**Kick-off: four-axis SCARA arm with a vacuum tool**

Integrators who build assembly and packing cells want a long-reach table-mounted SCARA that they can order from our catalogue. We plan 500 a year, at a middle price: cost matters, but not above accuracy or uptime.

What it must do:
- Reach 1000 mm, lift through 400 mm, and carry 10 kg, tool included. The tool's mounting end must get down to table level and up to 300 mm above it.
- Work from 400 mm out to full reach, over a 220° sector, and set parts down at any angle.
- Repeat within ±0.03 mm.
- Swing the outstretched tool at 5 m/s with 3 kg, and at 2.5 m/s with 10 kg, at any height.
- Run two shifts a day for five years in a dry hall, IP20. Its joints must take fresh grease without the arms coming off.
- Keep its load up when power fails, and let an operator free it by hand.

What it must fit:
- A tapped steel table: four M12 bolts on a 200 mm square. Footprint 260 × 330 mm at most, without plugs; height 1100 mm at most.
- Two people lift it into place: 50 kg at most.
- 220 V and 2000 W. The controller stands in the cell's own cabinet.
- For customers' tools, 15 signal lines (DA-15 socket) and two 8 mm air lines at 6 bar must arrive on the moving arm.

It ships with a vacuum tool for flat parts from 100 × 75 mm up, weighing up to 2 kg.

We have our own milling, turning and assembly, and the trade's usual suppliers: platers, moulders, forges, foundries, sheet-metal and gear shops, extruders, welders, board makers, and dealers in drives and bearings.

---

## What a metre of reach asks

I estimate 9 kg for the inner arm, 14 kg for the outer arm with its drives, and 1.6 kg for the quill. Stretched out with 10 kg, the shoulder turns about 22 kg m² (11.6 × 1² + 14 × 0.8² + 9 × 0.65²/3). The weight tilts its bearing with about 250 N m.

The lowered quill is the other hard case. Its end hangs 464 mm below the spline nut. At 355°/s, 3 kg centred 60 mm below that end pulls outward with 115 N, which bends the quill with 60 N m (115 × 0.524); its own 0.84 kg below the nut adds 7 N m (0.84 × 38.4 × 0.232). At the root of the ball tracks, Ø23.2 over the Ø18 bore, the section modulus is 780 mm³, so the stress is 87 MPa. The controller holds bending to 70 N m, or 90 MPa there (62 MPa on the plain shaft), by slowing heavy, low loads: 10 kg gets 180°/s. Makers of spline shafts commonly allow 98 MPa; our supplier must confirm it for this one.

## Choosing the layout

| Choice | Taken | Alternative | Why it loses |
|---|---|---|---|
| Arm lengths | 650 + 350 mm | 500 + 500 mm | 10 kg has 2.5 instead of 1.2 kg m² about the elbow |
| Joint reducers | strain wave | planetary | one arcminute of play is 0.29 mm at 1000 mm |
| Lift and roll | one grooved shaft, two driven nuts | screw beside a spline shaft | needs a second shaft and a crosshead at a nose 120 mm wide |
| Roll reduction | two belts, 10.5:1 | one belt | a 16-tooth pinion needs a 168-tooth wheel, 267 mm across |
| Cables | conduit over the arm | through hollow joints | both motors must leave their axes and gain another drive stage |

The short outer arm has a price: its drives ride farther out, and the tool can't come as close in. The 400 mm inner limit needs 148° of elbow; I give it ±155°, which reaches in to 364 mm.

The inner arm's underside is 350 mm above the table. The quill's end then travels from 340 mm above table level to 60 mm below it. The ejector's exhaust tube stands only 6 mm out of its union, so with the quill up it ends 8 mm below the inner arm. At the tightest fold it reaches 80 mm from the quill's axis, and the arm is 68 mm away: a tube longer than 14 mm would strike it at some roll angles.

## Four axes, from motor to load

| Axis | Drive | Rated / peak | What it meets |
|---|---|---|---|
| Shoulder | 750 W, size 32 reducer, 81:1 | 118 / 304 N m | 304 N m gives 22 kg m² 14 rad/s²: 180°/s in 0.23 s with the quill up |
| Elbow | 400 W, size 25 reducer, 51:1 | 39 / 98 N m | about 2 kg m² with 10 kg |
| Lift | 400 W, belt 24:40, 25 mm lead | 450 / 1100 N | 11.6 kg weighs 114 N; the rest speeds up load and rotors |
| Roll | 400 W, belts 20:60 and 16:56 | 12 / 20 N m | 20 N m pulls 450 N at the last belt, which bears 600 N |

The reducers, not the motors, set the first two peaks: the shoulder motor's 7.2 N m would make 580 N m. The elbow's bearing sees an estimated 180 N m of tilt with the lift at full force, against 258 N m allowed. The same push tilts the shoulder's bearing with about 600 N m ((180 − 21) / 0.35 + 139, the last for the arms' weight). Its rating for that must be confirmed with its supplier, or the lift's peak lowered.

Turning the screw nut alone lifts the quill; turning both nuts rolls it. Both motors need brakes, or the load would wind the quill down through the screw nut. The lift brake's 1.3 N m holds 540 N (1.3 × 40/24 × 2π / 0.025). Shoulder and elbow move level, so they need none.

## Keeping two nuts on one line

The spline nut sits in the frame's floor and the screw nut on a 10 mm plate above. Two hollow dowels place that plate, and their holes are cut in the same set-up as the spline nut's seat. The pulleys lie between the nuts. The lift and roll motors and the idler stand on 8 mm aluminium plates, which slide in slots to tension the belts. Cast posts carry the plates and lead the motors' heat into the frame.

## Ends of travel

One degree past the shoulder's and the elbow's range, a polyurethane ring meets a cast lug. It absorbs the outstretched arm with 10 kg at 50°/s, about 9 J, if it gives 4 mm at 5 kN as reckoned (½ × 5000 × 0.004 = 10 J), which a press test must show. Steel collars in grooves of the quill meet rubber cushions 4 mm past the stroke.

## Pieces for 500 a year

That volume pays for patterns and a few simple moulds, but hardly for die-casting tools.

| Pieces | Material | Process, and what it asks |
|---|---|---|
| Base, tower, inner arm, frame | A356 | sand cast and milled: draft, 2 mm stock |
| Cover, end caps | ABS | injection moulded: the cover's sides have 4° draft |
| Duct bush | TPE | injection moulded |
| Cover lugs | 6063 | sawn from extruded strip |
| Panel, bottom plate, lid, hatches, bracket | DC01 steel | laser cut; only the bracket is bent |
| Motor, idler and nut plates | 6061 | laser cut; threads and seats follow |
| Motor flange, large pulleys, idler wheel, housing | 6061 | turned; teeth milled |
| Pinion shaft, spacer, washers, stop collars | C45 | turned; the shaft's teeth milled |
| Nut guard | acetal | turned |
| Buffers; cushions | TPU; NBR | cut from tube |
| Tool hub, cap, cup plate | 6061 | turned or milled |
| Ejector mount | stainless 304 | laser cut |
| Two boards | FR4 | etched, placed |

The inner arm is a box section, 160 × 66 mm with 7 mm walls, thickened to 12 mm at the reducers' seats. As a plain box it sinks about 0.2 mm at the tool under 10 kg.

Bought are motors, reducers, quill with nuts, belts, motor pulleys, bearings, seals, conduit, connectors, cells, cups, ejector and filter. For the cell we also pack a 24 V battery, a relay with resistors and the ejector's valve.

## Cables and air over the shoulder

A tower on the base carries the conduit over the shoulder axis; the other end enters the cover on the elbow axis. Both ends swivel, so the arch keeps its shape. The harness takes up the two joints' 280° of twist over about 1.2 m between two clips. It holds three motor cables, brake, encoder and user cables, an earth wire and two air tubes. The air tubes separate motor and encoder cables.

## Assembly and service

The shoulder motor and reducer go into the base, and the inner arm onto them. The outer arm is built on the bench, with its end of the harness plugged in, and covered, then bolted on from below through the elbow's hatch opening. Tower, conduit, connector panel and tool follow.

An M16 plug on each joint's axis takes grease and gives a key access to the motor's shaft screw. At the shoulder, with the tower's lid drawn back, the way down is a Ø38 hole in the tower and a plugged Ø25 hole in the hatch. The elbow's plug is reached from below, with its hatch off.

## Check against the brief

| Target | Result | Verdict |
|---|---|---|
| 1000 mm reach, 400 mm stroke | 650 + 350; 400 mm | met |
| 10 kg | drives and quill suffice at limited speeds | met by calculation, but for the ratings of the shoulder bearing and the quill, to be confirmed |
| Table level to 300 mm | −60 to 340 mm | met |
| 400 mm inward, 220°, any angle | 364 mm, 250°, roll ±360° | met by the arm; with the vacuum tool missed until its supply hose goes down past the nose |
| ±0.03 mm | at 1000 mm, 6 arcseconds of the shoulder | to be worked out from the reducers' repeatability, then tested |
| 5 m/s with 3 kg; 2.5 m/s with 10 kg | 6.2; 3.1 m/s | met by calculation, with the same proviso |
| Five years, two shifts (20,000 h) | idler bearing about 30,000 h at half speed; reducers depend on the cycle: such types commonly last 7000 h at rated torque and 2000 rpm, so 20,000 h allows 70% of that torque on average (∛(7/20)) | to be worked out for the cycle, also for the quill's nuts, belts and harness, and tested |
| IP20 | 11 mm gap round the quill, under the 12.5 mm probe | to be tested |
| Grease with arms on | plugs at shoulder and elbow; the quill's tracks are open; its nuts' support bearings have no grease port | met for reducers and quill; support bearings to be settled with their supplier |
| Load held, freed by hand | 540 N against 114 N; in a power cut the release button runs on a 24 V battery in the cabinet, whose 1.2 Ah feed both brakes' 0.6 A for over an hour | quill held: met; part on the cups: missed until it is shown that the cell's stored air lasts until someone takes the part off (the ejector's valve stays open without power, and the ejector then draws about a litre of free air a second); freed in a full power cut: met by calculation |
| M12 on a 200 mm square | same | met |
| 260 × 330 mm, 1100 mm high | 228 × 293 mm, 958 mm | met |
| 50 kg | 41.8 kg, estimated | met, to be weighed |
| 220 V, 2000 W | motors' rated output is 1950 W before losses, so all four at once would draw over 2000 W | the controller must cap their sum; to be tested on real cycles |
| 15 lines, two air lines | both on the outer arm | met; the vacuum tool uses one air line |
| 2 kg flat parts, 100 × 75 mm | cups span 87 × 65 mm; 64 N at 0.6 bar against 20 N | to be tested in fast moves; at 5 m/s and full reach 2 kg needs 50 N sideways, and friction of 0.5 gives 22 N, so the controller keeps such a part to 3 m/s² sideways, which is 1.7 m/s at full reach, or to 6 m/s² upward, not both at once (twofold safety: 2 × 2 × (9.8 + 3 / 0.5) = 2 × 2 × (9.8 + 6) = 63 N) |
| Middle price at 500 a year | – | not costed; suppliers' prices and our own hours must be added up before release |

Weak spots, all still open:
- The joint buffers are not sized for a run-in at top speed. There 3 kg brings about 290 J (½ × 15 × 6.2²), so longer stops and stronger lugs have to be worked out, which may cost some spare swing.
- The release button frees both brakes, so someone must hold the load. Resistors across both motors' windings slow its fall; a relay in the cabinet closes them when the drives are off. With 16 ohms a phase, the winding's own included, 10 kg turns the lift motor at 64 rad/s (0.27 × 3 × 16 / 0.45², at 0.45 N m per ampere) and sinks at 0.15 m/s. Lifting it by hand at 0.05 m/s takes about 40 N more than its weight. Both are to be tested.
- The tool's supply hose goes down beside the elbow, 117 mm from its axis. When the elbow folds more than about 80° to that side, the inner arm strikes the hose and can tear it off. Without those poses the sector shrinks to 217° (250 less the 33° by which a bent elbow turns the tool aside). So the hose must run along the outer arm and go down past its nose, which stays clear of the inner arm at every fold.
- At the tightest fold with the quill up, the tool's supply hose can rub on the inner arm at some roll angles. From 400 mm outward the arm is over 100 mm from the quill's axis, but the hose's loop reaches farther, so its new way must keep it clear of the arm here too.

The model that follows doesn't have the longer stops, the stronger lugs and the hose's new way yet. They keep people from harm, as do the battery, the resistors, the ejector's valve with enough stored air, and the limits for parts on the cups. We can't release the robot until all of these are made and tried.

design.py (build123d, millimetres) builds the pieces and their assembly, and ends with product, the parts list, where each made piece names the folder of its shop programs. Its other words: bodies: what moves as one, the first standing still; joins: how the copies of a body hold; joints: a tree, each at 0 in the pose drawn; stops: copies that meet at the end of a range; loops: pins that close a linkage; couples: gears, screws, belts and cables; cables: drawn only; order: each copy with the way it comes from, and how far; show: about six seconds of the product at work; stands: false if it is held, hung or bolted down; mounted: what a wall, door or bench holds; part_of: the larger machine; yearly: how many are made in a year; spec: the ratings, loads, sizes and flows of such a product; drives: what moves each axis; tools: tool points with their payload; unit: two parts of one bought reducer or screw. Part 1 of 4:

FILE: design.py
"""Four-axis SCARA robot: 1000 mm reach, 400 mm stroke, 10 kg, with a vacuum tool."""
import math
from collections import namedtuple
from functools import cache

from build123d import *


# ---- Axes and pose
INNER_LENGTH, OUTER_LENGTH, STROKE = 650, 350, 400
SHOULDER_RANGE, ELBOW_RANGE, ROLL_RANGE = 125, 155, 360  # each way
SHOULDER_POSE, ELBOW_POSE, ROLL_POSE = 31, 152.5, -57.5
ARM_Z, FRAME_Z = 350, 438  # undersides of the inner and the outer arm

# ---- Shop standards
STOCK = 2  # machining stock on castings
LEAD_IN = 0.5
EDGE_BREAK = 0.3  # on the castings' cut edges that a hand meets; the programs cut it, and it isn't drawn
PITCH = {3: 0.5, 4: 0.7, 5: 0.8, 6: 1, 10: 1.5, 12: 1.75, 16: 2}
CLEAR = {3: 3.4, 4: 4.5, 5: 5.5, 6: 6.6, 12: 13.5}
HEAD = {3: 5.5, 4: 7, 5: 8.5, 6: 10, 12: 18, 16: 24}  # ISO 4762
SOCKET = {3: 2.5, 4: 3, 5: 4, 6: 5, 12: 10, 16: 14}
WASHER = {4: (4.3, 9, 0.8), 5: (5.3, 10, 1), 12: (13, 24, 2.5)}  # ISO 7089
STANDOFF_D = {3: 4.2, 4: 7.1}  # self-clinching
UP, DOWN = (Align.CENTER, Align.CENTER, Align.MIN), (Align.CENTER, Align.CENTER, Align.MAX)


def ring(pcd, count, start=0):
    """Points spread evenly on a circle."""
    turns = [math.radians(start + 360 * k / count) for k in range(count)]
    return [(pcd / 2 * math.cos(t), pcd / 2 * math.sin(t)) for t in turns]


def polar(r, degrees):
    return ring(2 * r, 1, degrees)[0]


def paired(*points):
    """The points and their mirror images in the x axis."""
    return [(x, side * y) for x, y in points for side in (1, -1)]


def shifted(points, dx):
    return [(x + dx, y) for x, y in points]


def slope(degrees):
    return math.tan(math.radians(degrees))


# ---- AC servo motors with absolute encoders (IEC flanges 80 and 60)
Motor = namedtuple("Motor", "frame length flange pilot pcd screw shaft reach key brake", defaults=[0])
BIG_MOTOR = Motor(frame=80, length=110, flange=10, pilot=70, pcd=90, screw=6, shaft=19, reach=35, key=6)
SMALL_MOTOR = Motor(frame=60, length=95, flange=7, pilot=50, pcd=70, screw=5, shaft=14, reach=30, key=5)
BRAKE_MOTOR = SMALL_MOTOR._replace(length=SMALL_MOTOR.length + 20, brake=20)
PILOT_H, ENCODER_H, MOTOR_KEY_L, KEY_SETBACK = 3, 22, 20, 2
PLUG = (14, 12, 16)

# ---- Strain wave reducers, top-hat units with a crossed roller bearing, sizes 32 and 25
Reducer = namedtuple("Reducer", "od pcd screw ring length out_d out_pcd pitch_d ratio seals seat motor")
BIG_GEAR = Reducer(od=142, pcd=132, screw=5, ring=30, length=44, out_d=110, out_pcd=100, pitch_d=81.3, ratio=80, seals=(120, 86), seat=18, motor=BIG_MOTOR)
SMALL_GEAR = Reducer(od=110, pcd=102, screw=4, ring=25, length=37, out_d=85, out_pcd=77, pitch_d=63.5, ratio=50, seals=(90, 66), seat=14, motor=SMALL_MOTOR)
GEAR_SCREWS, OUTPUT_SCREWS, HAT_BRIM, HAT_WALL, ROLLER, GEAR_THREAD = 12, 16, 4, 0.8, 2.4, 13
CORD, GLAND_W, GLAND_H, GLAND_LEAD = 1.5, 2.1, 1.2, 0.3  # O-rings and their grooves: squeezed 20%, filled 70%
BIG_MOTOR_THREAD, SMALL_MOTOR_THREAD = 11.5, 8.5  # blind, as they lie inside the grease room's seals
OUTPUT_PLAY = 0.06
WAVE_HUB_D, WAVE_HUB_L = 36, 16
WASHER_D, WASHER_T, WASHER_HOLES = 35, 4, ring(27, 3, 60)
# A plug on each joint's axis takes grease, and lets a key reach the shaft screw, so that the motor draws out of its wave generator
PORT_D, PORT_PITCH, PORT_L, PORT_COLLAR, PORT_RING = 16, 1.5, 12, (21, 3), (16.2, 19.9, 1.5)  # DIN 908 on DIN 7603
# Over the shoulder a straight key or grease gun goes down the axis, through a hole in the tower's floor and a plugged one in the hatch, once the tower's lid is drawn back
SERVICE_D, HATCH_PLUG_D, HATCH_PLUG_HEAD, HATCH_PLUG_L, HATCH_PLUG_WALL, HATCH_PLUG_BARB, HATCH_PLUG_SLOT = 38, 25, (30, 1.5), 9.5, 1.3, 0.45, 2.3

# ---- End stops, setting holes and lifting points
# A buffer is a polyurethane ring, 95 Shore A, stretched over an M16 screw's head; it meets a cast lug. The controller brakes each joint into the end of its range, so the
# buffers serve jogging, moving by hand and a lost zero, up to 50 degrees a second (3.5 times the teaching speed). The straight arm then brings 9 J with 10 kg: the ring gives
# 4 mm at 5 kN, which puts 14 MPa on the screw's thread and 40 N m through the gear. The drive's peak torque presses it in by 3 mm
BUFFER_D, BUFFER_H, BUFFER_SCREW, BUFFER_GRIP, BUFFER_PAD = 44, 15, (16, 25), 2, 24
OVERTRAVEL = 1  # degrees from the end of a range to its stop; the shoulder has 4 more to the tower, 7 mm at its buffer
STOP_R, STOP_STEPS = 110, (0, 15, -15, 30, -30)  # buffers in the outer holes cut the shoulder's range to 110 or 95 degrees
STOP_ANGLE, STOP_HOLES = 180 - SHOULDER_RANGE - OVERTRAVEL, [polar(STOP_R, step) for step in STOP_STEPS]
STOP_LUG, STOP_SLANT, STOP_TOP, STOP_PAD, STOP_PAD_X = (64, 36), 30, ARM_Z - 2, (52, 156), 103
ELBOW_STOP_R, ELBOW_LUG_SPAN = 94, (60, 90)
ELBOW_BUFFER, ELBOW_LUG_W = (INNER_LENGTH - ELBOW_STOP_R, 0), 2 * polar(ELBOW_STOP_R, 180 - ELBOW_RANGE - OVERTRAVEL)[1] - BUFFER_D
# A 6 mm pin with an M5 tip goes through the inner arm into a lug. It sets the encoder, and locks the joint for transport: the shoulder at 0, the elbow at 150 degrees
PIN_D, PIN_DEPTH, PIN_THREAD, SHOULDER_PIN, ELBOW_PIN_R, ELBOW_PIN_POSE = 6, 6, (5, 14), (72, 57), 85, 150
ARM_PINS = paired((-SHOULDER_PIN[0], SHOULDER_PIN[1]), *shifted([polar(ELBOW_PIN_R, ELBOW_PIN_POSE)], INNER_LENGTH))
EYE_THREAD, EYE_HOLES, EYE_BOSS = 10, [(110, 32), (400, 32)], (12, 17)  # so locked, the robot hangs level from two eyebolts on the inner arm

# ---- Base
BASE_R, BASE_REAR, BASE_HALF, BASE_CORNER, BASE_DRAFT = 93, 174, 78, 12, 1
BASE_TOP, COLLAR_R, COLLAR_TOP, BASE_WALL, REAR_WALL = 326, 85, 345, 8, 13
FOOT_FRONT, FOOT_REAR, FOOT_HALF, FOOT_T, FOOT_CORNER, FOOT_BLEND, FOOT_DRAFT = -103, 150, 114, 17, 16, 5, 2
FOOT_HOLES = paired((-80, 100), (120, 100))
FOOT_SPOTS, FOOT_SPOT_D, FOOT_SPOT_Z = [(x, math.copysign(127, y)) for x, y in FOOT_HOLES], 80, FOOT_T - STOCK  # lands for the washers, cut in from the side
FOOT_BOLT_L = 30
FOOT_DOWELS, FOOT_DOWEL_D = paired((20, 106)), 8
FLANGE_D, FLANGE_RIM, FLANGE_SPIGOT = 150, 3, 6
DECK_Z, DECK_T, DECK_BORE, WELL_D = ARM_Z - BIG_GEAR.length - BIG_GEAR.seat + FLANGE_SPIGOT, 16, 112, 155  # seat of the shoulder drive
BOTTOM_CIRCLES = [(0, 0, 98), (128, -72, 18), (160, -64, 10), (160, 64, 10), (128, 72, 18)]
BOTTOM_SCREWS, BOTTOM_T, BOTTOM_DEPTH = paired((-64, 64), (40, 88), (128, 80)), 2, 4.5
PANEL_W, PANEL_H, PANEL_T, PANEL_RIM = 116, 230, 3, 12  # connector panel
PANEL_X, PANEL_Z = 167.5, 160
PANEL_SCREWS = paired((52, 109), (-52, 109))

# ---- Cable tower on the base, which carries the conduit over the shoulder axis
TOWER_Z, TOWER_NECK, TOWER_H, TOWER_WALL, TOWER_FLOOR, TOWER_LEAN = 328, 98, 164, 5.5, 12, 3
POST_CIRCLES = [(136, -24, 6), (163, -58, 6), (163, 58, 6), (136, 24, 6)]
HEAD_CIRCLES = [(0, 0, 40), *POST_CIRCLES[1:3]]
DUCT_X, DUCT, DUCT_LOW = 149, (21, 40), BASE_TOP - 22
BUSH_WALL, BUSH_PLAY, BUSH_RIM, BUSH_RIM_T, BUSH_SPAN, BUSH_DRAFT = 1.5, 0.3, 2, 1.5, (-18, 14), 0.5  # keeps the harness off the duct's edges
TOWER_SCREWS, TOWER_DOWELS, DOWEL_D, DOWEL_L = paired((151, 29)), paired((160, 50)), 4, 12
LID_SCREWS, LID_T = paired((38, 38), (158, 54)), 2.5

# ---- A rubber-lined P-clip holds the harness at each end of the conduit, so that all twist stays between them
CLIP_D, CLIP_W, CLIP_WALL, CLIP_LEG, CLIP_LEG_T, CLIP_END = 22, 12, 2.3, 20, 1.8, 6
CLIP_AXIS = CLIP_D / 2 + CLIP_WALL
TOWER_CLIP_AT, TOWER_CLIP_Z, CLIP_PAD_W = (75, CLIP_LEG), 112, 16
ARM_CLIP_AT, SPACER_H = (162, 17), 45

# ---- Conduit, nominal width 36, and its swivel fittings M40 x 1.5
CONDUIT_D, CONDUIT_ROOT, CONDUIT_BORE, CONDUIT_PITCH = 42.5, 38.5, 35, 4.5
FITTING_D, FITTING_H, FITTING_SEAT, FITTING_THREAD, FITTING_BORE, FITTING_HEX, FITTING_STUB = 52, 38, 16, 40, 33, (46, 5), 12
FITTING_FLUTES, FITTING_FLUTE, FITTING_WINDOW, FITTING_WINDOW_Z = 24, 1.4, (5, 9, 4), 24  # grip flutes and the windows of its four latches
ARCH = [(0, 545), (9, 645), (42, 720), (100, 780), (191, 833), (296, 873), (394, 896), (470, 903), (535, 896), (585, 876), (622, 842), (644, 793), (INNER_LENGTH, 730)]

# ---- Inner arm
ARM_W, ARM_H, ARM_CORNER, ARM_DRAFT, ARM_WALL = 160, 66, 8, 1.5, 7
ARM_START, ARM_END = -80, INNER_LENGTH + 66
JOINT_WALL, PAD_H, PAD_BLEND, PAD_DRAFT, THIN_SPAN = 12, 3, 2, 5, (135, 535)
# Two pads under the elbow and the shoulder's pad are one plane, cut with the shoulder's seat; the arm is bolted down on it through its pin holes to cut the elbow's
DATUM_PADS, DATUM_R = ARM_PINS[2:], 10
Hatch = namedtuple("Hatch", "opening d pcd")
SHOULDER_HATCH, ELBOW_HATCH, HATCH_T, HATCH_DEPTH = Hatch(114, 136, 125), Hatch(92, 114, 103), 1.5, 2
CAP_EDGE, CAP_H, CAP_WALL, CAP_SEAT, CAP_SCREWS = 4, 18, 3, 3, paired((71, 25), (-71, 25))

# ---- Outer arm frame; heights from its underside
REAR_R, NOSE_R, NOSE_X, RIM_Z, FRAME_DRAFT, FRAME_WALL, FRAME_ROUND = 87, 60, 364, 60, 1.5, 6, 9
NECK_R, NECK_Z, NECK_BLEND = 66, -20, 8
ELBOW_LUG_Z = NECK_Z + 1
GEAR_Z = ARM_Z + ARM_H + SMALL_GEAR.length - FRAME_Z
ELBOW_MOTOR_Z, GEAR_BOSS_R, SEAT_R = GEAR_Z + SMALL_GEAR.seat, 63, 76
GEAR_POCKET_D, GEAR_PILOT_H, GEAR_LEAD_IN = 113, 6, 1  # this chamfer and the reducer's own take up all the play in the pocket
SPLINE_Z, SPLINE_BOSS_R, POST_Z, POST_R, RIB_T = 10, 46, 74, 7, 6
SCALLOP_XS, SCALLOP_IN, SCALLOP_W, SCALLOP_Z, SCALLOP_BOSS_R = (216, 328), 9.5, 10, 41, 9
SIDE_ANGLE = math.degrees(math.asin((REAR_R - NOSE_R) / NOSE_X))


def side_y(x, inset=0):
    """Half the width of the outer arm at its rim."""
    return (REAR_R - inset) / math.cos(math.radians(SIDE_ANGLE)) - x * slope(SIDE_ANGLE)


COVER_SCREWS = paired(*[(x, side_y(x, SCALLOP_IN)) for x in SCALLOP_XS])

# ---- Cover; heights from the frame's rim
COVER_INSET, COVER_DRAFT, COVER_H, COVER_WALL, CREASE_STEP, SHOULDER_R = 0.7, 4, 191, 2.5, 1.3, 10
ROOF_FLAT, ROOF_ARCS = 70, ((290, 20), (1000, 40))  # radius and end angle of each sweep
CREASE = [(-100, 135), (-30, 135), (30, 135), (86, 133), (132, 124), (164, 113), (198, 97), (251, 69), (288, 55), (325, 45), (365, 36), (400, 27), (440, 14)]
CHIMNEY_R, CHIMNEY_Z, CHIMNEY_BLEND = 26, 130, 2
WINDOW_X, WINDOW = 18, (100, 76)  # opening for the user panel
REAR_SCREW_ZS, REAR_FLAT = (20, 82, 144), 0.3
COVER_GATE_X, GATE_RELIEF_W, GATE_RELIEF_H = 7, 10, 0.8  # the vestige of the cover's gate, 0.5 high at most, stands free in a relief of the frame's rim
LUG_L, LUG_H, LUG_W = 20, 13, 9.5  # glued nuts for the cover's screws

# ---- Harness bracket with the user panel
BRACKET_T, BRACKET_R, BRACKET_HALF, BRACKET_GAP = PANEL_T, 3, 22, 9
BRACKET_TOP = RIM_Z + COVER_H - COVER_WALL
BRACKET_FOOT = [(-64, 22), (-58, 46), (-48, 57), (-38, 57), (-38, 0)]
BRACKET_SCREWS = paired((-47, 48))
USER_PANEL, ROOF_SCREWS = [(-48, 22), (-33, 50), (ROOF_FLAT, 50), (ROOF_FLAT, 0)], paired((-20, 44), (56, 44))
AIR_PORTS, BUTTON_AT, USER_SOCKET_AT = paired((36, 26)), (40, 0), (59, 0)  # a socket wrench goes over each nut
ARM_BOARD, ARM_BOARD_AT, ARM_BOARD_HOLES = (80, 60), 116, paired((36, 15), (-36, 15))
ARM_TRUNK_PLUG, ENCODER_PLUGS = (5, -7), [(-26, -17), (-15, -17), (22, -17)]
BRAKE_FEED_PLUG, BRAKE_PLUGS, BUTTON_PLUG = (7, 20), [(-26, 17), (-15, 17)], (22, 17)
ARM_EARTH_AT = (51, 0)
BOARD_T, BOARD_CORNER, BOARD_HOLE_D, BOARD_GAP, HEADER_H = 1.6, 2, 3.2, 10 - PANEL_T, 7

# ---- Ball screw spline 25 x 25, hollow
QUILL_D, QUILL_BORE, QUILL_LEAD, QUILL_END, QUILL_L = 25, 18, 25, 340, 618
QUILL_GROOVE_R, QUILL_GROOVE, QUILL_PLAIN, QUILL_FLAT = 2, 0.9, 60, (1, 12, 32)
TRACK_PCD, TRACK_ANGLE = 27.5, 50  # the straight tracks run out at both ends, so the shaft slides into its spline nut
NUT_D, NUT_RING_D, NUT_FLANGE_D, NUT_FLANGE_T, NUT_BALL = 50, 66, 87, 7, 4
NUT_HOLES, PULLEY_HOLES = ring(75, 6), ring(38, 4, 45)
SPLINE_NUT, SCREW_NUT = (-44, -16, 18), (-38, -20, 12)  # from the flange's seat: lower end, end of the outer ring, upper end
NUT_PLATE_T, NUT_PLATE_R, NUT_PLATE_SCREWS = 10, 45, paired((-50, 48), (53, 20))
NUT_DOWELS, SLEEVE_D, SLEEVE_L, SLEEVE_SEAT = NUT_PLATE_SCREWS[::3], 8, 10, 5.5  # hollow dowels keep the screw nut on the spline nut's axis
SCREW_NUT_Z = POST_Z + NUT_PLATE_T
GUARD_D, GUARD_H, GUARD_WALL, GUARD_HOLES = 86, 10, 2.5, ring(75, 3, 30)
ROLL_MARK, ROLL_MARK_AT = (2, 1), polar(30, TRACK_ANGLE)  # at roll 0 a straight track points at this dot; the lift is set by a gauge from the quill's end to the spline nut

# ---- End stops of the lift
# A collar is two like halves, whose rib lies in a groove of the quill and bears 34 kN. Past each end of the stroke it meets a cushion of 90 Shore A on a nut:
# a run-in at top speed with 10 kg (26 J) presses that in by 4.3 mm at 13 kN, and a free fall through the whole stroke (44 J) by 5.4 mm at 21 kN
CLAMP_D, CLAMP_H, CLAMP_GAP, CLAMP_SCREW_X, CLAMP_SEAT, CLAMP_NOTCH = 42, 10, 0.5, 17, 6, 8  # its screws have button heads, to clear the cover's chimney and the tool's hub
CLAMP_GROOVE_D, CLAMP_GROOVE_W, CLAMP_GROOVE_EDGE, CLAMP_RIB_PLAY = 22, 4, 0.2, 0.1
LIFT_OVERTRAVEL, CUSHION_T, CUSHION_BORE = 4, 10, 27
LIFT_TRAVEL = [-STROKE - LIFT_OVERTRAVEL, LIFT_OVERTRAVEL]
CUSHION_ZS = (SPLINE_Z + SPLINE_NUT[0] - CUSHION_T, SCREW_NUT_Z + SCREW_NUT[2])
CLAMP_ZS = [z + FRAME_Z - QUILL_END for z in (CUSHION_ZS[0] - LIFT_OVERTRAVEL - CLAMP_H, CUSHION_ZS[1] + CUSHION_T + LIFT_OVERTRAVEL + STROKE)]  # from the quill's end

# ---- Belts and pulleys, HTD 5M
BELT_PITCH, BELT_LAND, BELT_BACK = 5, 0.57, 1.17
BELT_TOOTH = [(0.55, 2), (1.3, 1.35), (1.5, 0.3), (1.9, 0)]  # half widths and depths; its arcs are drawn as chords
GROOVE_DEPTH, GROOVE_R, GROOVE_FLANK, GROOVE_TIP_R, PULLEY_RIM, PULLEY_RIM_T = 2.16, 1.56, 6, 0.48, 2.2, 1.5
Belt = namedtuple("Belt", "small large teeth width z")
LIFT_BELT, ROLL_BELT, FIRST_BELT = Belt(24, 40, 134, 9, 51), Belt(16, 56, 80, 15, 31.5), Belt(20, 60, 75, 9, 77)


def pitch_r(teeth):
    return teeth * BELT_PITCH / (2 * math.pi)


def tip_r(teeth):
    return round(pitch_r(teeth) - BELT_LAND, 2)


def centres(belt):
    """The distance between its two axes at which a belt is taut."""
    step, span = pitch_r(belt.large) - pitch_r(belt.small), belt.teeth * BELT_PITCH / 2
    for _ in range(60):
        lean = math.asin(step / span)
        span = ((belt.teeth - (belt.small + belt.large) / 2) * BELT_PITCH / 2 - lean * step) / math.cos(lean)
    return span


def first_grooves(belt):
    """The angles of a groove on the small and on the large pulley that take a tooth of the belt."""
    lean = math.asin((pitch_r(belt.large) - pitch_r(belt.small)) / centres(belt))
    return 90 + math.degrees(lean), 90 + math.degrees(lean + centres(belt) * math.cos(lean) % BELT_PITCH / pitch_r(belt.large))


LIFT_X = OUTER_LENGTH - centres(LIFT_BELT)
IDLER_X = OUTER_LENGTH - centres(ROLL_BELT)
ROLL_X = IDLER_X - centres(FIRST_BELT)
# low, high: the toothed face. The shafts stand upright, so every pulley has a flange below, and the small ones above too
Teeth = namedtuple("Teeth", "count start low high")
LIFT_MOTOR_TEETH = Teeth(LIFT_BELT.small, first_grooves(LIFT_BELT)[0], 1.5, 12.5)
LIFT_TEETH = Teeth(LIFT_BELT.large, first_grooves(LIFT_BELT)[1], -0.5, 10.5)
PINION_TEETH = Teeth(ROLL_BELT.small, first_grooves(ROLL_BELT)[0], -20, -3)
ROLL_TEETH = Teeth(ROLL_BELT.large, first_grooves(ROLL_BELT)[1], -5, 12)
ROLL_MOTOR_TEETH = Teeth(FIRST_BELT.small, first_grooves(FIRST_BELT)[0], 1.5, 12.5)
WHEEL_TEETH = Teeth(FIRST_BELT.large, first_grooves(FIRST_BELT)[1], -10.5, 1)
PULLEY_HUB_D, PULLEY_HUB_TOP, SET_SCREW_Z, SET_SCREW_L, PULLEY_BORE, PULLEY_WEB, PULLEY_DISH_D, PULLEY_BOSS_D = 26, 22, 18, 4, 27, 6, 66, 58

# ---- Idler shaft of the roll drive
# Tensioned for 20 N m, the belts pull with 430 and 110 N; the lower bearing takes 710 N and lasts 30000 h at half speed
IDLER_BEARING, IDLER_RING_D, IDLER_GAP, IDLER_Z = (15, 35, 11), 21.4, 16, 43  # two 6202, their rows 27 apart
IDLER_STACK, IDLER_SPACER_BORE, SHIM_T = 2 * IDLER_BEARING[2] + IDLER_GAP, 15.5, 1
IDLER_SHOULDER_D, IDLER_END_D, IDLER_KEY, END_WASHER, END_THREAD = 21, 14, (5, 12), (29, 3), (4, 9)
WHEEL_WEB, WHEEL_HUB, WHEEL_CUP_D, WHEEL_BODY_D = 4, 15, 80, 87
HOUSING_D, HOUSING_LIP_D, HOUSING_FLANGE_D, HOUSING_FLANGE_T, HOUSING_HOLES = 42, 31, 60, 3, ring(51, 4, 45)

# ---- Plates of the drives
# Aluminium on cast posts, which lead the motors' heat into the frame. Set screws push on a plate's rear screws and so tension its belt
PLATE_T, SLOT_W, SLOT_TRAVEL, SLOT_EDGE, TENSION_SCREW = 8, 5.8, 5, 11, (4, 10)
MOTOR_PLATE, PLATE_SLOTS = (66, 104), paired((-22, 42), (22, 42))
IDLER_SLOTS, IDLER_PLATE, IDLER_PLATE_R = paired((-4, 55), (26, 52)), [(-15, 63.5), (37, 59.5)], 33
LIFT_PLATE_Z, ROLL_PLATE_Z = 66, 92
HOUSING_SEAT = RIM_Z + PLATE_T - IDLER_Z

# ---- Fittings of the connector panel, about its middle
Bulkhead = namedtuple("Bulkhead", "thread pitch head high deep bore nut nut_h")
POWER_SOCKET, SIGNAL_SOCKET = Bulkhead(32, 1.5, 38, 18, 16, 0, 36, 4), Bulkhead(25, 1.5, 31, 16, 16, 0, 30, 3.5)
AIR_PORT, BUTTON = Bulkhead(16, 1, 19, 11, 24, 8.2, 19, 2.5), Bulkhead(16, 1, 18, 2, 26, 0, 18, 3)  # push-in bulkheads for 8 mm tube are M16 x 1
POWER_AT, SIGNAL_AT, BASE_SOCKET_AT, BASE_AIR_PORTS = (-22, -76), (24, -76), (-36, -35), [(-3, -42), (27, -42)]
EARTH_STUDS, STUD, TAG_T, SPRING_WASHER = [(-4, -97), (10, -97)], (4, 12), 0.8, (4.1, 7.6, 0.9)  # self-clinching, one conductor each
LEAD_PLUG, USER_PLUG, BRAKE_PLUG = (10, 14, 34), (9, 25, 26), (6, 10, 24)  # they pass the duct
LEAD_PLUG_AT, USER_PLUG_AT, BRAKE_PLUG_AT = [(x, -38, 160) for x in (130, 115, 100)], (84, -30, 160), (136, -20, 160)
# D-sub DA-15 to IEC 60807: flange, nose, rear shell, and the standard's cut-out that the flange covers (width, height, corner)
SUB_D, SUB_D_NOSE, SUB_D_SHELL, SUB_D_CUTOUT = (39.1, 12.5, 1), (24.7, 7.9, 2.5), (27.5, 10.7, 2.8), (28.8, 11.4, 2.8)
SUB_D_LEAN, SUB_D_HIGH, SUB_D_DEEP, SUB_D_HOLES = 10, 7, 8, [(-16.65, 0), (16.65, 0)]
JACK_POST, JACK_THREAD = (5, 6), (2.84, 5)  # 4-40 UNC, for the plug's locking screws
HOLDER, HOLDER_AT, HOLDER_HOLES, CELL_D, CELL_L, CELL_PITCH = (66, 58, 15), (0, 10), [(0, -33), (0, 33)], 14.3, 50.3, 15.5
BASE_BOARD, BASE_BOARD_AT, BASE_BOARD_HOLES = (84, 50), (0, 76), paired((38, 21), (-38, 21))
BASE_TRUNK_PLUG, SIGNAL_PLUG, SHOULDER_PLUG, CELL_PLUGS = (0, -17), (0, 0), (0, 17), [(-32, -11), (-32, 9), (32, 9), (32, -11)]

# ---- Vacuum tool; heights from the quill's end
HUB_D, HUB_TOP, HUB_BOTTOM, HUB_NECK_D, HUB_GAP, HUB_SEAT = 92, 44, -28, 36, 0.5, 32
HUB_SCREWS, HUB_SET_Z = [(x, z) for x in (-24, 24) for z in (10, 33)], 22
HUB_RECESS_R, HUB_RECESS_Z = CLAMP_D / 2 + 1.5, CLAMP_ZS[0] - 1  # room for the lower collar
TOOL_Z, TOOL_T, TOOL_SPAN, TOOL_HALF, TOOL_PILOT, TOOL_HOLES = -66, 10, (-76, 62), 37, (10, 3), ring(25, 4, 45)
CUPS, CUP_STEM, CUP_H, CUP_D, TEE_H, TEE_L = paired((-63, 25), (-27, 25), (9, 25)), 19, 15, 15, 12, 26
EJECTOR, EJECTOR_AT, EJECTOR_HOLES, SPARE_HOLES, EXHAUST_X = (44, 16, 24), (62, -36), [(-8, -6), (12, -6)], [(-13, 7), (4, 7)], -4.5
MOUNT_T, MOUNT_SCREWS = 5, (44, 56)
FILTER_D, FILTER_L, UNION_L, PORT_THREAD = 14, 52, 20, (9.73, 0.907, 6)  # G1/8


# ================================================================ Sketch and feature helpers
def hull(circles, inset=0):
    """The outline round circles (x, y, r), given counter-clockwise."""
    discs = [(Vector(x, y), r - inset) for x, y, r in circles]
    normals = []
    for (a, ra), (b, rb) in zip(discs, discs[1:] + discs[:1]):
        normals.append(math.atan2((b - a).Y, (b - a).X) - math.acos((ra - rb) / (b - a).length))

    def rim(k, turn):
        centre, r = discs[k % len(discs)]
        return centre + Vector(math.cos(turn), math.sin(turn)) * r

    with BuildSketch() as outline:
        with BuildLine():
            for k, turn in enumerate(normals):
                before = normals[k - 1]
                ThreePointArc(rim(k, before), rim(k, before + (turn - before) % math.tau / 2), rim(k, turn))
                Line(rim(k, turn), rim(k + 1, turn))
        make_face()
    return outline.sketch


def rounded(points, radius):
    with BuildSketch() as outline:
        Polygon(*points, align=None)
        fillet(outline.vertices(), radius)
    return outline.sketch


def both_sides(points):
    """Half an outline (y >= 0, x rising) closed by its mirror image, counter-clockwise."""
    half = [(x, y) for x, y in points if y]
    return [(x, -y) for x, y in half] + half[::-1]


def level(points, z):
    return Locations(*[(x, y, z) for x, y in points])


def below(points, z):
    """Places that look down, for holes that go up from an underside."""
    return Locations(*[Location((x, y, z), (180, 0, 0)) for x, y in points])


def draw_up(sketch, low, high, draft=0, mode=Mode.ADD):
    """Extrudes a plan from one height to another, narrowing by the draft."""
    extrude(Pos(0, 0, low) * sketch, amount=abs(high - low), dir=(0, 0, 1 if high > low else -1), taper=draft, mode=mode)


def spin(profile, mode=Mode.ADD):
    """Revolves a half section (r, z) about z."""
    revolve(Plane.XZ * Face(Wire.make_polygon(profile)), Axis.Z, mode=mode)


def boss(r, low, high, draft=2, mode=Mode.ADD):
    """A cast boss with radius r at its free end, high."""
    root = r + abs(high - low) * slope(draft)
    add(Pos(0, 0, min(low, high)) * Solid.make_cone(*((root, r) if high > low else (r, root)), abs(high - low)), mode=mode)


def bore(d, depth, lead=0):
    """A flat-bottomed hole down from the current places, with its lead-in."""
    Cylinder(d / 2, depth, align=DOWN, mode=Mode.SUBTRACT)
    if lead:
        Cone(d / 2, d / 2 + lead, lead, align=DOWN, mode=Mode.SUBTRACT)


def drilled_depth(d, depth):
    return depth + math.ceil(3 * PITCH[d])


def tapped(d, depth):
    """A blind thread with its core hole."""
    bore(d, depth)
    bore(d - PITCH[d], drilled_depth(d, depth))


def reamed(d, depth, lead=0):
    """A blind hole whose drill runs on past the reamer."""
    bore(d, depth, lead)
    bore(round(d - 0.2, 1), depth + 1)


def setting_hole():
    """Reamed for the setting pin, and tapped below for its tip."""
    reamed(PIN_D, PIN_DEPTH)
    tapped(*PIN_THREAD)


def hexagon(across, low, high, mode=Mode.ADD):
    corners = ring(across / math.cos(math.pi / 6), 6)
    add(Solid.extrude(Face(Wire.make_polygon([(x, y, low) for x, y in corners])), (0, 0, high - low)), mode=mode)


def key_seat(width):
    """Depth of a DIN 6885 keyway in the shaft."""
    return {5: 3, 6: 3.5}[width]


def keyway_top(shaft, width):
    """How far a DIN 6885 keyway in the hub reaches from the axis."""
    return shaft / 2 + {5: 2.3, 6: 2.8}[width]


def key_place(shaft, width, z):
    """The floor of a keyway on the +x side of an upright shaft."""
    return Plane((shaft / 2 - key_seat(width), 0, z), x_dir=(0, 0, 1), z_dir=(1, 0, 0)).location


def cut_keyway(shaft, width, low, high):
    add(Solid.make_box(keyway_top(shaft, width), width, high - low, Plane((0, -width / 2, low))), mode=Mode.SUBTRACT)


def edges_at(part, z):
    return part.edges().filter_by(lambda e: abs(e.bounding_box().min.Z - z) < 0.01 and abs(e.bounding_box().max.Z - z) < 0.01)


def root_edges(part):
    """Where a body stands on a face of another."""
    return [edge for face in part.faces() for wire in face.inner_wires() for edge in wire.edges()]


def plate(face, thickness):
    with BuildPart() as flat:
        extrude(face, amount=thickness)
    return flat.part


# ================================================================ Base
def base_plan(wall=0, rear=0):
    x, y = BASE_REAR - BASE_CORNER - rear, BASE_HALF - BASE_CORNER - wall
    return hull([(0, 0, BASE_R - wall), (x, -y, BASE_CORNER), (x, y, BASE_CORNER)])


def stop_lugs():
    """Their slanted faces touch the shoulder's buffer at both ends of its way."""
    with BuildSketch() as lugs:
        with Locations(Pos(*polar(STOP_R, STOP_ANGLE)) * Rot(0, 0, STOP_SLANT) * Pos(0, -BUFFER_D / 2)):
            Rectangle(*STOP_LUG, align=(Align.CENTER, Align.MAX))
        add(base_plan(BASE_WALL, BASE_WALL), mode=Mode.INTERSECT)
        Circle(COLLAR_R - 4, mode=Mode.SUBTRACT)
        fillet(lugs.vertices(), 3)
        mirror(about=Plane.XZ)
    return lugs.sketch


def foot_plan():
    with BuildSketch() as foot:
        with Locations(((FOOT_FRONT + FOOT_REAR) / 2, 0)):
            RectangleRounded(FOOT_REAR - FOOT_FRONT, 2 * FOOT_HALF, FOOT_CORNER)
        with Locations((FOOT_REAR, 0)):
            RectangleRounded(2 * (BASE_REAR + FOOT_BLEND + 2 - FOOT_REAR), 2 * (BASE_HALF + FOOT_BLEND + 3), BASE_CORNER + FOOT_BLEND)
    return foot.sketch


@cache
def base_outside():
    """The casting's skin, with its machining stock."""
    with BuildPart() as skin:
        draw_up(foot_plan(), -STOCK, FOOT_T, FOOT_DRAFT)
        draw_up(base_plan(), FOOT_T, BASE_TOP, BASE_DRAFT)
        fillet(root_edges(skin), FOOT_BLEND)
        fillet(edges_at(skin, BASE_TOP), 1.5)
        boss(COLLAR_R, BASE_TOP - 5, COLLAR_TOP, BASE_DRAFT)
        fillet(edges_at(skin, COLLAR_TOP), 3)
        draw_up(hull(POST_CIRCLES, 1.5), BASE_TOP - 1, TOWER_Z + STOCK, 3)
        draw_up(stop_lugs(), STOP_TOP + STOCK, BASE_TOP - 1, -2)
    return skin.part


@cache
def base_room():
    """What the core leaves open: the hollow for the motor and wiring, and the reducer's well."""
    under_deck = DECK_Z - DECK_T
    with BuildPart() as room:
        draw_up(base_plan(BASE_WALL - 0.3, REAR_WALL - 0.3), -STOCK, BASE_TOP - 12, BASE_DRAFT)
        with Locations((0, 0, under_deck)):
            Box(2 * (WELL_D / 2 + BASE_WALL + 4), 2 * BASE_R, BASE_TOP, align=UP, mode=Mode.SUBTRACT)
        fillet(room.edges().filter_by(lambda e: e.bounding_box().min.Z > BASE_TOP - 13), 4)
        spin([(0, under_deck - 1), (DECK_BORE / 2 - STOCK, under_deck - 1), (DECK_BORE / 2 - STOCK, DECK_Z + STOCK), (WELL_D / 2 - STOCK - 1, DECK_Z + STOCK),
              (WELL_D / 2 - STOCK, COLLAR_TOP), (0, COLLAR_TOP)])
    return room.part


PANEL = Plane((PANEL_X, 0, PANEL_Z), x_dir=(0, 1, 0), z_dir=(1, 0, 0)).location


def make_base():
    with BuildPart() as base:
        add(base_outside())
        add(base_room(), mode=Mode.SUBTRACT)
        split(bisect_by=Plane.XY)
        split(bisect_by=Plane.XY.offset(STOP_TOP), keep=Keep.BOTTOM)
        with level([SHOULDER_PIN], STOP_TOP):
            setting_hole()
        # Underside
        draw_up(hull(BOTTOM_CIRCLES, -0.5), 0, BOTTOM_DEPTH, mode=Mode.SUBTRACT)
        with below(BOTTOM_SCREWS, BOTTOM_DEPTH):
            tapped(4, 7)
        with level(FOOT_HOLES, FOOT_T):
            bore(CLEAR[12], FOOT_T)
        with level(FOOT_SPOTS, FOOT_T + FOOT_BLEND):
            bore(FOOT_SPOT_D, FOOT_T + FOOT_BLEND - FOOT_SPOT_Z)
        with level(FOOT_DOWELS, FOOT_T):
            bore(FOOT_DOWEL_D, FOOT_T)
        # Seat of the shoulder drive
        with Locations((0, 0, COLLAR_TOP)):
            bore(WELL_D, COLLAR_TOP - DECK_Z)
        with Locations((0, 0, DECK_Z)):
            bore(DECK_BORE, DECK_T, LEAD_IN)
        with level(ring(BIG_GEAR.pcd, GEAR_SCREWS), DECK_Z):
            bore(BIG_GEAR.screw, DECK_T)
        # Seat of the tower
        draw_up(hull(POST_CIRCLES), TOWER_Z, TOWER_Z + STOCK, mode=Mode.SUBTRACT)
        draw_up(Pos(DUCT_X, 0) * duct_plan(), DUCT_LOW, TOWER_Z, mode=Mode.SUBTRACT)
        draw_up(Pos(DUCT_X, 0) * duct_plan(-BUSH_RIM - BUSH_PLAY), TOWER_Z - BUSH_RIM_T, TOWER_Z, mode=Mode.SUBTRACT)
        with level(TOWER_SCREWS, TOWER_Z):
            bore(6, 15)
        with level(TOWER_DOWELS, TOWER_Z):
            reamed(DOWEL_D - 0.03, DOWEL_L / 2, LEAD_IN)
        # Rear window
        with BuildSketch(Plane(PANEL)):
            RectangleRounded(PANEL_W + 1, PANEL_H + 1, 8.5)
        extrude(amount=10, mode=Mode.SUBTRACT)
        with BuildSketch(Plane(PANEL)):
            RectangleRounded(PANEL_W - 2 * PANEL_RIM, PANEL_H - 2 * PANEL_RIM, 10)
        extrude(amount=-REAR_WALL - 2, mode=Mode.SUBTRACT)
        with Locations(PANEL), Locations(*PANEL_SCREWS):
            bore(4, REAR_WALL + 2)
    return base.part


def duct_plan(inset=0):
    with BuildSketch() as duct:
        RectangleRounded(DUCT[0] - 2 * inset, DUCT[1] - 2 * inset, 6 - inset)
    return duct.sketch


def make_duct_bush():
    """Its rim lies in a recess of the base, shut in by the tower; z = 0 on their joint."""
    with BuildPart() as bush:
        draw_up(duct_plan(-BUSH_RIM), 0, -BUSH_RIM_T)
        for end in BUSH_SPAN:
            draw_up(duct_plan(BUSH_PLAY), 0, end, BUSH_DRAFT)
            draw_up(duct_plan(BUSH_PLAY + BUSH_WALL), 0, end, -BUSH_DRAFT, Mode.SUBTRACT)
    return bush.part


def bottom_plate_face():
    with BuildSketch() as face:
        add(hull(BOTTOM_CIRCLES))
        with Locations(*BOTTOM_SCREWS):
            Circle(CLEAR[4] / 2, mode=Mode.SUBTRACT)
    return face.sketch


def make_bottom_plate():
    return plate(bottom_plate_face(), BOTTOM_T)


def around(centre, points):
    return [(centre[0] + x, centre[1] + y) for x, y in points]


def d_shape(width, height, corner):
    """The outline of a D-sub's shell, wide side toward +y."""
    x, y = width / 2 - corner, height / 2 - corner
    narrow = x - 2 * y * slope(SUB_D_LEAN)
    return hull([(x, y, corner), (-x, y, corner), (-narrow, -y, corner), (narrow, -y, corner)])


BASE_SOCKET = Location((*BASE_SOCKET_AT, 0), (0, 0, 90))


def sub_d_cutout():
    with BuildSketch() as cutout:
        add(d_shape(*SUB_D_CUTOUT))
        with Locations(*SUB_D_HOLES):
            Circle(3 / 2)
    return cutout.sketch


def connector_panel_face():
    with BuildSketch() as face:
        RectangleRounded(PANEL_W, PANEL_H, 8)
        for d, points in ((CLEAR[4], PANEL_SCREWS), (STUD[0], EARTH_STUDS), (POWER_SOCKET.thread + 0.4, [POWER_AT]), (SIGNAL_SOCKET.thread + 0.4, [SIGNAL_AT]),
                          (AIR_PORT.thread + 0.3, BASE_AIR_PORTS),
                          (3, around(HOLDER_AT, HOLDER_HOLES)), (4.2, around(BASE_BOARD_AT, BASE_BOARD_HOLES))):
            with Locations(*points):
                Circle(d / 2, mode=Mode.SUBTRACT)
        with Locations(BASE_SOCKET):
            add(sub_d_cutout(), mode=Mode.SUBTRACT)
    return face.sketch


def make_connector_panel():
    return plate(connector_panel_face(), PANEL_T)


def make_motor_flange():
    """Centres the shoulder motor and its reducer on each other and in the base; z = 0 on the motor's face, sealed by an O-ring round its pilot."""
    top, spigot, pilot, nest = BIG_GEAR.seat, DECK_BORE / 2 - 0.06, BIG_MOTOR.pilot / 2, BIG_GEAR.od / 2 + 0.02
    c, rim = LEAD_IN, FLANGE_D / 2
    with BuildPart() as flange:
        spin([(pilot, GLAND_H + GLAND_LEAD), (pilot + GLAND_LEAD, GLAND_H), (pilot + GLAND_W, GLAND_H), (pilot + GLAND_W, 0), (spigot - c, 0), (spigot, c), (spigot, FLANGE_SPIGOT),
              (rim, FLANGE_SPIGOT), (rim, top + FLANGE_RIM), (nest + c, top + FLANGE_RIM), (nest, top + FLANGE_RIM - c), (nest, top), (pilot, top)])
        with level(ring(BIG_GEAR.pcd, GEAR_SCREWS), top):
            bore(CLEAR[BIG_GEAR.screw], top)
        with below(ring(BIG_MOTOR.pcd, 4, 45), 0):
            tapped(BIG_MOTOR.screw, BIG_MOTOR_THREAD)
    return flange.part


def make_wave_washer():
    """Holds a wave generator both ways on its motor's shaft."""
    with BuildPart() as washer:
        Cylinder(WASHER_D / 2, WASHER_T, align=UP)
        Hole(CLEAR[5] / 2)
        with Locations(*WASHER_HOLES):
            Hole(CLEAR[3] / 2)
    return washer.part


# ================================================================ Cable tower
@cache
def tower_outside():
    with BuildPart() as skin:
        draw_up(hull(POST_CIRCLES), TOWER_NECK, -STOCK, 1)
        draw_up(hull(HEAD_CIRCLES), TOWER_NECK, TOWER_H + STOCK, TOWER_LEAN)
    return skin.part


@cache
def tower_room():
    x, y = TOWER_CLIP_AT
    with BuildSketch() as pad:
        SlotCenterPoint((x, y / 2), (x, y), CLIP_PAD_W)
    with BuildPart() as room:
        draw_up(hull([(0, 0, 34), (158, -52.5, 5.5), (158, 52.5, 5.5)]), TOWER_NECK + TOWER_WALL, TOWER_H + STOCK, TOWER_LEAN)
        with level(LID_SCREWS, 0):
            boss(7, TOWER_NECK, TOWER_H + STOCK, 1, Mode.SUBTRACT)
        draw_up(pad.sketch, TOWER_CLIP_Z, TOWER_NECK, -3, Mode.SUBTRACT)
        draw_up(hull([(140, -22, 4), (159.5, -49, 3.5), (159.5, 49, 3.5), (140, 22, 4)]), TOWER_NECK + TOWER_WALL + 1, TOWER_FLOOR, 1)
        draw_up(Pos(DUCT_X, 0) * duct_plan(), -STOCK, TOWER_FLOOR + 1)
        boss(SERVICE_D / 2, TOWER_NECK + TOWER_WALL + 1, TOWER_NECK)
    return room.part


def make_tower():
    with BuildPart() as tower:
        add(tower_outside())
        add(tower_room(), mode=Mode.SUBTRACT)
        split(bisect_by=Plane.XY)
        split(bisect_by=Plane.XY.offset(TOWER_H), keep=Keep.BOTTOM)
        with level(TOWER_SCREWS, TOWER_FLOOR):
            bore(CLEAR[6], TOWER_FLOOR)
        with below(TOWER_DOWELS, 0):
            reamed(DOWEL_D + 0.03, DOWEL_L / 2 + 1, LEAD_IN)
        with level(LID_SCREWS, TOWER_H):
            tapped(4, 9)
        with level([TOWER_CLIP_AT], TOWER_CLIP_Z):
            tapped(5, 8)
    return tower.part


def tower_lid_face():
    with BuildSketch() as face:
        add(hull(HEAD_CIRCLES, (TOWER_H - TOWER_NECK) * slope(TOWER_LEAN)))
        Circle(FITTING_THREAD / 2 + 0.25, mode=Mode.SUBTRACT)
        with Locations(*LID_SCREWS):
            Circle(CLEAR[4] / 2, mode=Mode.SUBTRACT)
    return face.sketch


def make_tower_lid():
    return plate(tower_lid_face(), LID_T)


# ================================================================ Inner arm
def arm_section(width, height, corner):
    """The box section, widest at its parting line."""
    top = width / 2 - height / 2 * slope(ARM_DRAFT)
    with BuildSketch() as section:
        Polygon((width / 2, 0), (top, height / 2), (-top, height / 2), (-width / 2, 0), (-top, -height / 2), (top, -height / 2), align=None)
        fillet(section.vertices().filter_by(lambda v: abs(v.Y) > 1), corner)
    return section.sketch


def across_arm(x):
    return Plane((x, 0, ARM_H / 2), x_dir=(0, 1, 0), z_dir=(1, 0, 0))


@cache
def arm_outside():
    with BuildPart() as skin:
        extrude(across_arm(ARM_START - STOCK) * arm_section(ARM_W, ARM_H, ARM_CORNER), amount=ARM_END - ARM_START + 2 * STOCK)
        boss(BIG_GEAR.out_d / 2 + 7, 1, -PAD_H - STOCK, PAD_DRAFT)
        with Locations((INNER_LENGTH, 0)):
            boss(SMALL_GEAR.out_d / 2 + 6, ARM_H - 1, ARM_H + PAD_H + STOCK, PAD_DRAFT)
        with level(DATUM_PADS, 0):
            boss(DATUM_R, 1, -PAD_H - STOCK, PAD_DRAFT)
        fillet(root_edges(skin), PAD_BLEND)
    return skin.part


def arm_throat():
    """The hollow's section under the joints, where the walls are thicker and the corners take the caps' screws."""
    return arm_section(ARM_W - 2 * ARM_WALL, ARM_H - 2 * (JOINT_WALL + STOCK), 18)


@cache
def arm_room():
    wide, blend = arm_section(ARM_W - 2 * ARM_WALL, ARM_H - 2 * ARM_WALL, 6), 22
    stations = ((ARM_START - STOCK, arm_throat()), (THIN_SPAN[0] - blend, arm_throat()), (THIN_SPAN[0], wide), (THIN_SPAN[1], wide), (THIN_SPAN[1] + blend, arm_throat()),
                (ARM_END + STOCK, arm_throat()))
    with BuildSketch() as pad:
        with Locations((STOP_PAD_X, 0)):
            RectangleRounded(*STOP_PAD, 3)
    with BuildPart() as room:
        loft([across_arm(x) * section for x, section in stations], ruled=True)
        draw_up(pad.sketch, BUFFER_PAD, 0, -10, Mode.SUBTRACT)
        with level([ELBOW_BUFFER], 0):
            boss(BUFFER_D / 2 - 2, ARM_H, ARM_H - BUFFER_PAD, 10, Mode.SUBTRACT)
        with level(EYE_HOLES[1:], 0):
            boss(EYE_BOSS[0], ARM_H, ARM_H - EYE_BOSS[1], 10, Mode.SUBTRACT)
        boss(SHOULDER_HATCH.opening / 2 - STOCK - 1, ARM_H / 2, ARM_H)
        with Locations((INNER_LENGTH, 0)):
            boss(ELBOW_HATCH.opening / 2 - STOCK - 1, ARM_H / 2, 0)
    return room.part


ARM_ENDS = (Plane((ARM_START, 0, ARM_H / 2), x_dir=(0, -1, 0), z_dir=(-1, 0, 0)).location, across_arm(ARM_END).location)
# Each joint is seen from its hatch: z = 0 on the face that bears on the reducer, the hatch above it
ARM_JOINTS = ((Location(), BIG_GEAR, SHOULDER_HATCH), (Location((INNER_LENGTH, 0, ARM_H), (180, 0, 0)), SMALL_GEAR, ELBOW_HATCH))


def make_inner_arm():
    with BuildPart() as arm:
        add(arm_outside())
        add(arm_room(), mode=Mode.SUBTRACT)
        for place, gear, hatch in ARM_JOINTS:
            with Locations(place):
                with below([(0, 0)], -PAD_H - STOCK):
                    bore(gear.od, STOCK)
                with below([(0, 0)], -PAD_H):
                    bore(gear.out_d + OUTPUT_PLAY, PAD_H, LEAD_IN)
                with Locations((0, 0, ARM_H)):
                    bore(hatch.opening, ARM_H - JOINT_WALL)
                    bore(hatch.d + 1, HATCH_DEPTH)
                with level(ring(hatch.pcd, 4, 45), ARM_H):
                    bore(4, ARM_H / 3)
                with Locations((0, 0, JOINT_WALL)):
                    bore(PORT_D, JOINT_WALL)
                    with Locations(*ring(gear.out_pcd, OUTPUT_SCREWS)):
                        bore(CLEAR[gear.screw], JOINT_WALL)
        with below(STOP_HOLES, 0):
            bore(BUFFER_SCREW[0], BUFFER_PAD)
        with level([ELBOW_BUFFER], ARM_H):
            bore(BUFFER_SCREW[0], BUFFER_PAD)
        with level(EYE_HOLES, ARM_H):
            bore(EYE_THREAD, EYE_BOSS[1])
        with below(DATUM_PADS, -PAD_H - STOCK):
            bore(3 * DATUM_R, STOCK)
        with level(ARM_PINS, ARM_H):
            bore(PIN_D, ARM_H + PAD_H)
        for end in ARM_ENDS:
            with Locations(end):
                Box(2 * ARM_W, 2 * ARM_H, STOCK, align=UP, mode=Mode.SUBTRACT)
                with Locations(*CAP_SCREWS):
                    tapped(4, 10)
    return arm.part


def make_buffer():
    """Drawn free; it is stretched over its screw's head, which bears on the arm."""
    return make_sleeve(HEAD[BUFFER_SCREW[0]] - BUFFER_GRIP, BUFFER_D, BUFFER_H)


def hatch_face(hatch):
    with BuildSketch() as face:
        Circle(hatch.d / 2)
        with Locations(*ring(hatch.pcd, 4, 45)):
            Circle(CLEAR[4] / 2, mode=Mode.SUBTRACT)
    return face.sketch


def make_shoulder_hatch():
    with BuildPart() as hatch:
        extrude(hatch_face(SHOULDER_HATCH), amount=HATCH_T)
        Hole(HATCH_PLUG_D / 2 + 0.05)
    return hatch.part


def make_elbow_hatch():
    return plate(hatch_face(ELBOW_HATCH), HATCH_T)

def cap_body(inset):
    """The end cap's dome, or with an inset its hollow."""
    crown = ((ARM_W / 2) ** 2 + (CAP_H - CAP_EDGE) ** 2) / (2 * (CAP_H - CAP_EDGE))
    with BuildPart() as dome:
        with BuildSketch():
            RectangleRounded(ARM_W - 1 - 2 * inset, ARM_H - 2 * inset, ARM_CORNER - inset)
        extrude(amount=CAP_H + 1, taper=2)
        with Locations(Location((0, 0, CAP_H - crown), (90, 0, 0))):
            Cylinder(crown - inset, 2 * ARM_H, rotation=(0, 0, -90), mode=Mode.INTERSECT)
        fillet(dome.faces().sort_by(Axis.Z)[-1].edges(), 1.5 if inset else 2)
    return dome.part


@cache
def cap_room():
    with BuildPart() as room:
        add(cap_body(CAP_WALL))
        with level(CAP_SCREWS, 0):
            boss(7, CAP_H, 0, 2, Mode.SUBTRACT)
    return room.part


def make_end_cap():
    with BuildPart() as cap:
        add(cap_body(0))
        add(cap_room(), mode=Mode.SUBTRACT)
        with level(CAP_SCREWS, 0):
            boss(CLEAR[4] / 2, CAP_SEAT, 0, 1, Mode.SUBTRACT)
            boss(4.4, CAP_H, CAP_SEAT, 2, Mode.SUBTRACT)
    return cap.part


# ================================================================ Outer arm frame
def outer_plan(inset=0):
    return hull([(0, 0, REAR_R), (NOSE_X, 0, NOSE_R)], inset)


LIFT_POSTS, ROLL_POSTS = shifted(PLATE_SLOTS, LIFT_X), shifted(PLATE_SLOTS, ROLL_X)
IDLER_POSTS, NUT_POSTS = shifted(IDLER_SLOTS, IDLER_X), shifted(NUT_PLATE_SCREWS, OUTER_LENGTH)
HIGH_POSTS, POST_THREAD = {LIFT_PLATE_Z: LIFT_POSTS, ROLL_PLATE_Z: ROLL_POSTS, POST_Z: NUT_POSTS}, 17


def rib(start, end, width, top):
    """A drafted wall between two points of the frame's floor."""
    with BuildSketch() as plan:
        SlotCenterPoint([(a + b) / 2 for a, b in zip(start, end)], end, width)
    draw_up(plan.sketch, top, 1, -2)


@cache
def frame_outside():
    """The tub's skin with its neck and stop lug, and the machining stock."""
    with BuildSketch() as lug:
        SlotCenterPoint((sum(ELBOW_LUG_SPAN) / 2, 0), (ELBOW_LUG_SPAN[1], 0), ELBOW_LUG_W)
    with BuildPart() as skin:
        draw_up(outer_plan(), RIM_Z + STOCK, 0, FRAME_DRAFT)
        fillet(edges_at(skin, 0), FRAME_ROUND)
        boss(NECK_R - 1, 2, NECK_Z)
        fillet(root_edges(skin), NECK_BLEND)
        draw_up(lug.sketch, ELBOW_LUG_Z, 2, -2)
        boss(SMALL_GEAR.od / 2 - STOCK - 1, NECK_Z, GEAR_Z - STOCK, mode=Mode.SUBTRACT)
    return skin.part


@cache
def frame_room():
    """The hollow, less its bosses, low posts and ribs."""
    top = RIM_Z + STOCK
    with BuildPart() as fittings:
        boss(GEAR_BOSS_R, 1, ELBOW_MOTOR_Z + STOCK)
        for x, y in BRACKET_SCREWS:
            rib((0.8 * x, 0.8 * y), (1.25 * x, 1.25 * y), 14, ELBOW_MOTOR_Z + STOCK)
        with Locations((OUTER_LENGTH, 0)):
            boss(SPLINE_BOSS_R, 1, SPLINE_Z + STOCK, 10)
        for x, y in IDLER_POSTS:
            rib((x, y), (x, math.copysign(side_y(x), y)), 2 * POST_R, top)
        with level(COVER_SCREWS, 0):
            boss(SCALLOP_BOSS_R, 1, top, 1.5)
        for x, y in LIFT_POSTS + ROLL_POSTS + NUT_POSTS[:2]:
            rib((x, y), (x, math.copysign(side_y(x), y)), RIB_T, RIM_Z - 8)
        for x, y in NUT_POSTS[2:]:
            rib((x, y), (x + 14, 1.36 * y), RIB_T + 2, RIM_Z - 8)
        for x, y in (ROLL_POSTS[2], IDLER_POSTS[2]):
            rib((x, -y), (x, y), RIB_T, 16)
    with BuildPart() as room:
        draw_up(outer_plan(FRAME_WALL), top, FRAME_WALL, FRAME_DRAFT + 0.5)
        fillet(edges_at(room, FRAME_WALL), 5)
        add(fittings.part, mode=Mode.SUBTRACT)
        boss(SMALL_MOTOR.pilot / 2 - STOCK - 1, RIM_Z, GEAR_Z - STOCK)
        with Locations((OUTER_LENGTH, 0)):
            boss(NUT_RING_D / 2 - STOCK - 1, RIM_Z, 0)
    return room.part


@cache
def high_posts():
    with BuildPart() as posts:
        for z, points in HIGH_POSTS.items():
            with level(points, 0):
                boss(POST_R - 0.5, 3, z + STOCK, 1.5)
    return posts.part


def scallop_ends():
    """From each cover screw out through the frame's side."""
    return [((x, y), (x, y + math.copysign(SCALLOP_IN + SCALLOP_W, y))) for x, y in COVER_SCREWS]


def make_frame():
    with BuildPart() as frame:
        add(frame_outside())
        add(frame_room(), mode=Mode.SUBTRACT)
        add(high_posts())
        # From above
        with BuildSketch(Plane.XY.offset(RIM_Z)):
            add(outer_plan(-1))
            with Locations(*LIFT_POSTS, *ROLL_POSTS, *NUT_POSTS):
                Circle(POST_R + 1, mode=Mode.SUBTRACT)
        extrude(amount=STOCK, mode=Mode.SUBTRACT)
        with Locations((COVER_GATE_X, side_y(COVER_GATE_X), RIM_Z)):
            Box(GATE_RELIEF_W, 3 * FRAME_WALL, GATE_RELIEF_H, align=DOWN, mode=Mode.SUBTRACT)
        with Locations((0, 0, ELBOW_MOTOR_Z + STOCK)):
            bore(2 * SEAT_R, STOCK)
        with Locations((OUTER_LENGTH, 0, SPLINE_Z + STOCK)):
            bore(2 * SPLINE_BOSS_R - 2, STOCK)
        with Locations((OUTER_LENGTH, 0, SPLINE_Z)):
            bore(NUT_RING_D + 0.02, SPLINE_Z, LEAD_IN)
            with Locations(*NUT_HOLES, *GUARD_HOLES):
                bore(4, SPLINE_Z)
        with Locations((0, 0, ELBOW_MOTOR_Z - GLAND_H)):
            bore(SMALL_MOTOR.pilot + 0.02, SMALL_GEAR.seat, GLAND_LEAD)
        with Locations((0, 0, ELBOW_MOTOR_Z)):
            bore(SMALL_MOTOR.pilot + 2 * GLAND_W, GLAND_H)
            with Locations(*ring(SMALL_MOTOR.pcd, 4, 45)):
                tapped(SMALL_MOTOR.screw, SMALL_MOTOR_THREAD)
            with Locations(*ring(SMALL_GEAR.pcd, GEAR_SCREWS)):
                bore(SMALL_GEAR.screw, SMALL_GEAR.seat)
            with Locations(*BRACKET_SCREWS):
                tapped(5, 12)
        for z, points in HIGH_POSTS.items():
            with level(points, z + STOCK):
                bore(2 * POST_R, STOCK)
        for z, points in {**HIGH_POSTS, RIM_Z: IDLER_POSTS}.items():
            with level(points, z):
                tapped(5, POST_THREAD)
        with level(shifted(NUT_DOWELS, OUTER_LENGTH), POST_Z):
            reamed(SLEEVE_D - 0.03, SLEEVE_L / 2, LEAD_IN)
            with Locations((0, 0, -SLEEVE_L / 2 - 1)):
                Cone(0, SLEEVE_D / 2 - 0.1, (SLEEVE_D / 2 - 0.1) * slope(20), align=DOWN, mode=Mode.SUBTRACT)
        # From below
        with below([(ELBOW_PIN_R, 0)], ELBOW_LUG_Z):
            setting_hole()
        with below([(0, 0)], NECK_Z):
            bore(GEAR_POCKET_D, GEAR_Z - GEAR_PILOT_H - NECK_Z, LEAD_IN)
        with below([(0, 0)], GEAR_Z - GEAR_PILOT_H):
            bore(SMALL_GEAR.od + 0.03, GEAR_PILOT_H, GEAR_LEAD_IN)
        with BuildSketch():
            for screw, outside in scallop_ends():
                SlotCenterPoint([(a + b) / 2 for a, b in zip(screw, outside)], outside, SCALLOP_W)
        extrude(amount=SCALLOP_Z, mode=Mode.SUBTRACT)
        with level(COVER_SCREWS, RIM_Z):
            bore(CLEAR[4], RIM_Z)
    return frame.part


# ================================================================ Cover
def roof_side(inset):
    """The side view under the roof: flat over the elbow, then two sweeps down to the nose."""
    with BuildSketch(Plane.XZ) as side:
        with BuildLine():
            start = at = Vector(ROOF_FLAT, COVER_H - inset)
            turned = 0
            for radius, angle in ROOF_ARCS:
                at = JernArc(at, Vector(1, 0).rotate(Axis.Z, -turned), radius - inset, turned - angle) @ 1
                turned = angle
            Polyline(at, (at.X, -100), (-2 * REAR_R, -100), (-2 * REAR_R, start.Y), start)
        make_face()
    return side.sketch
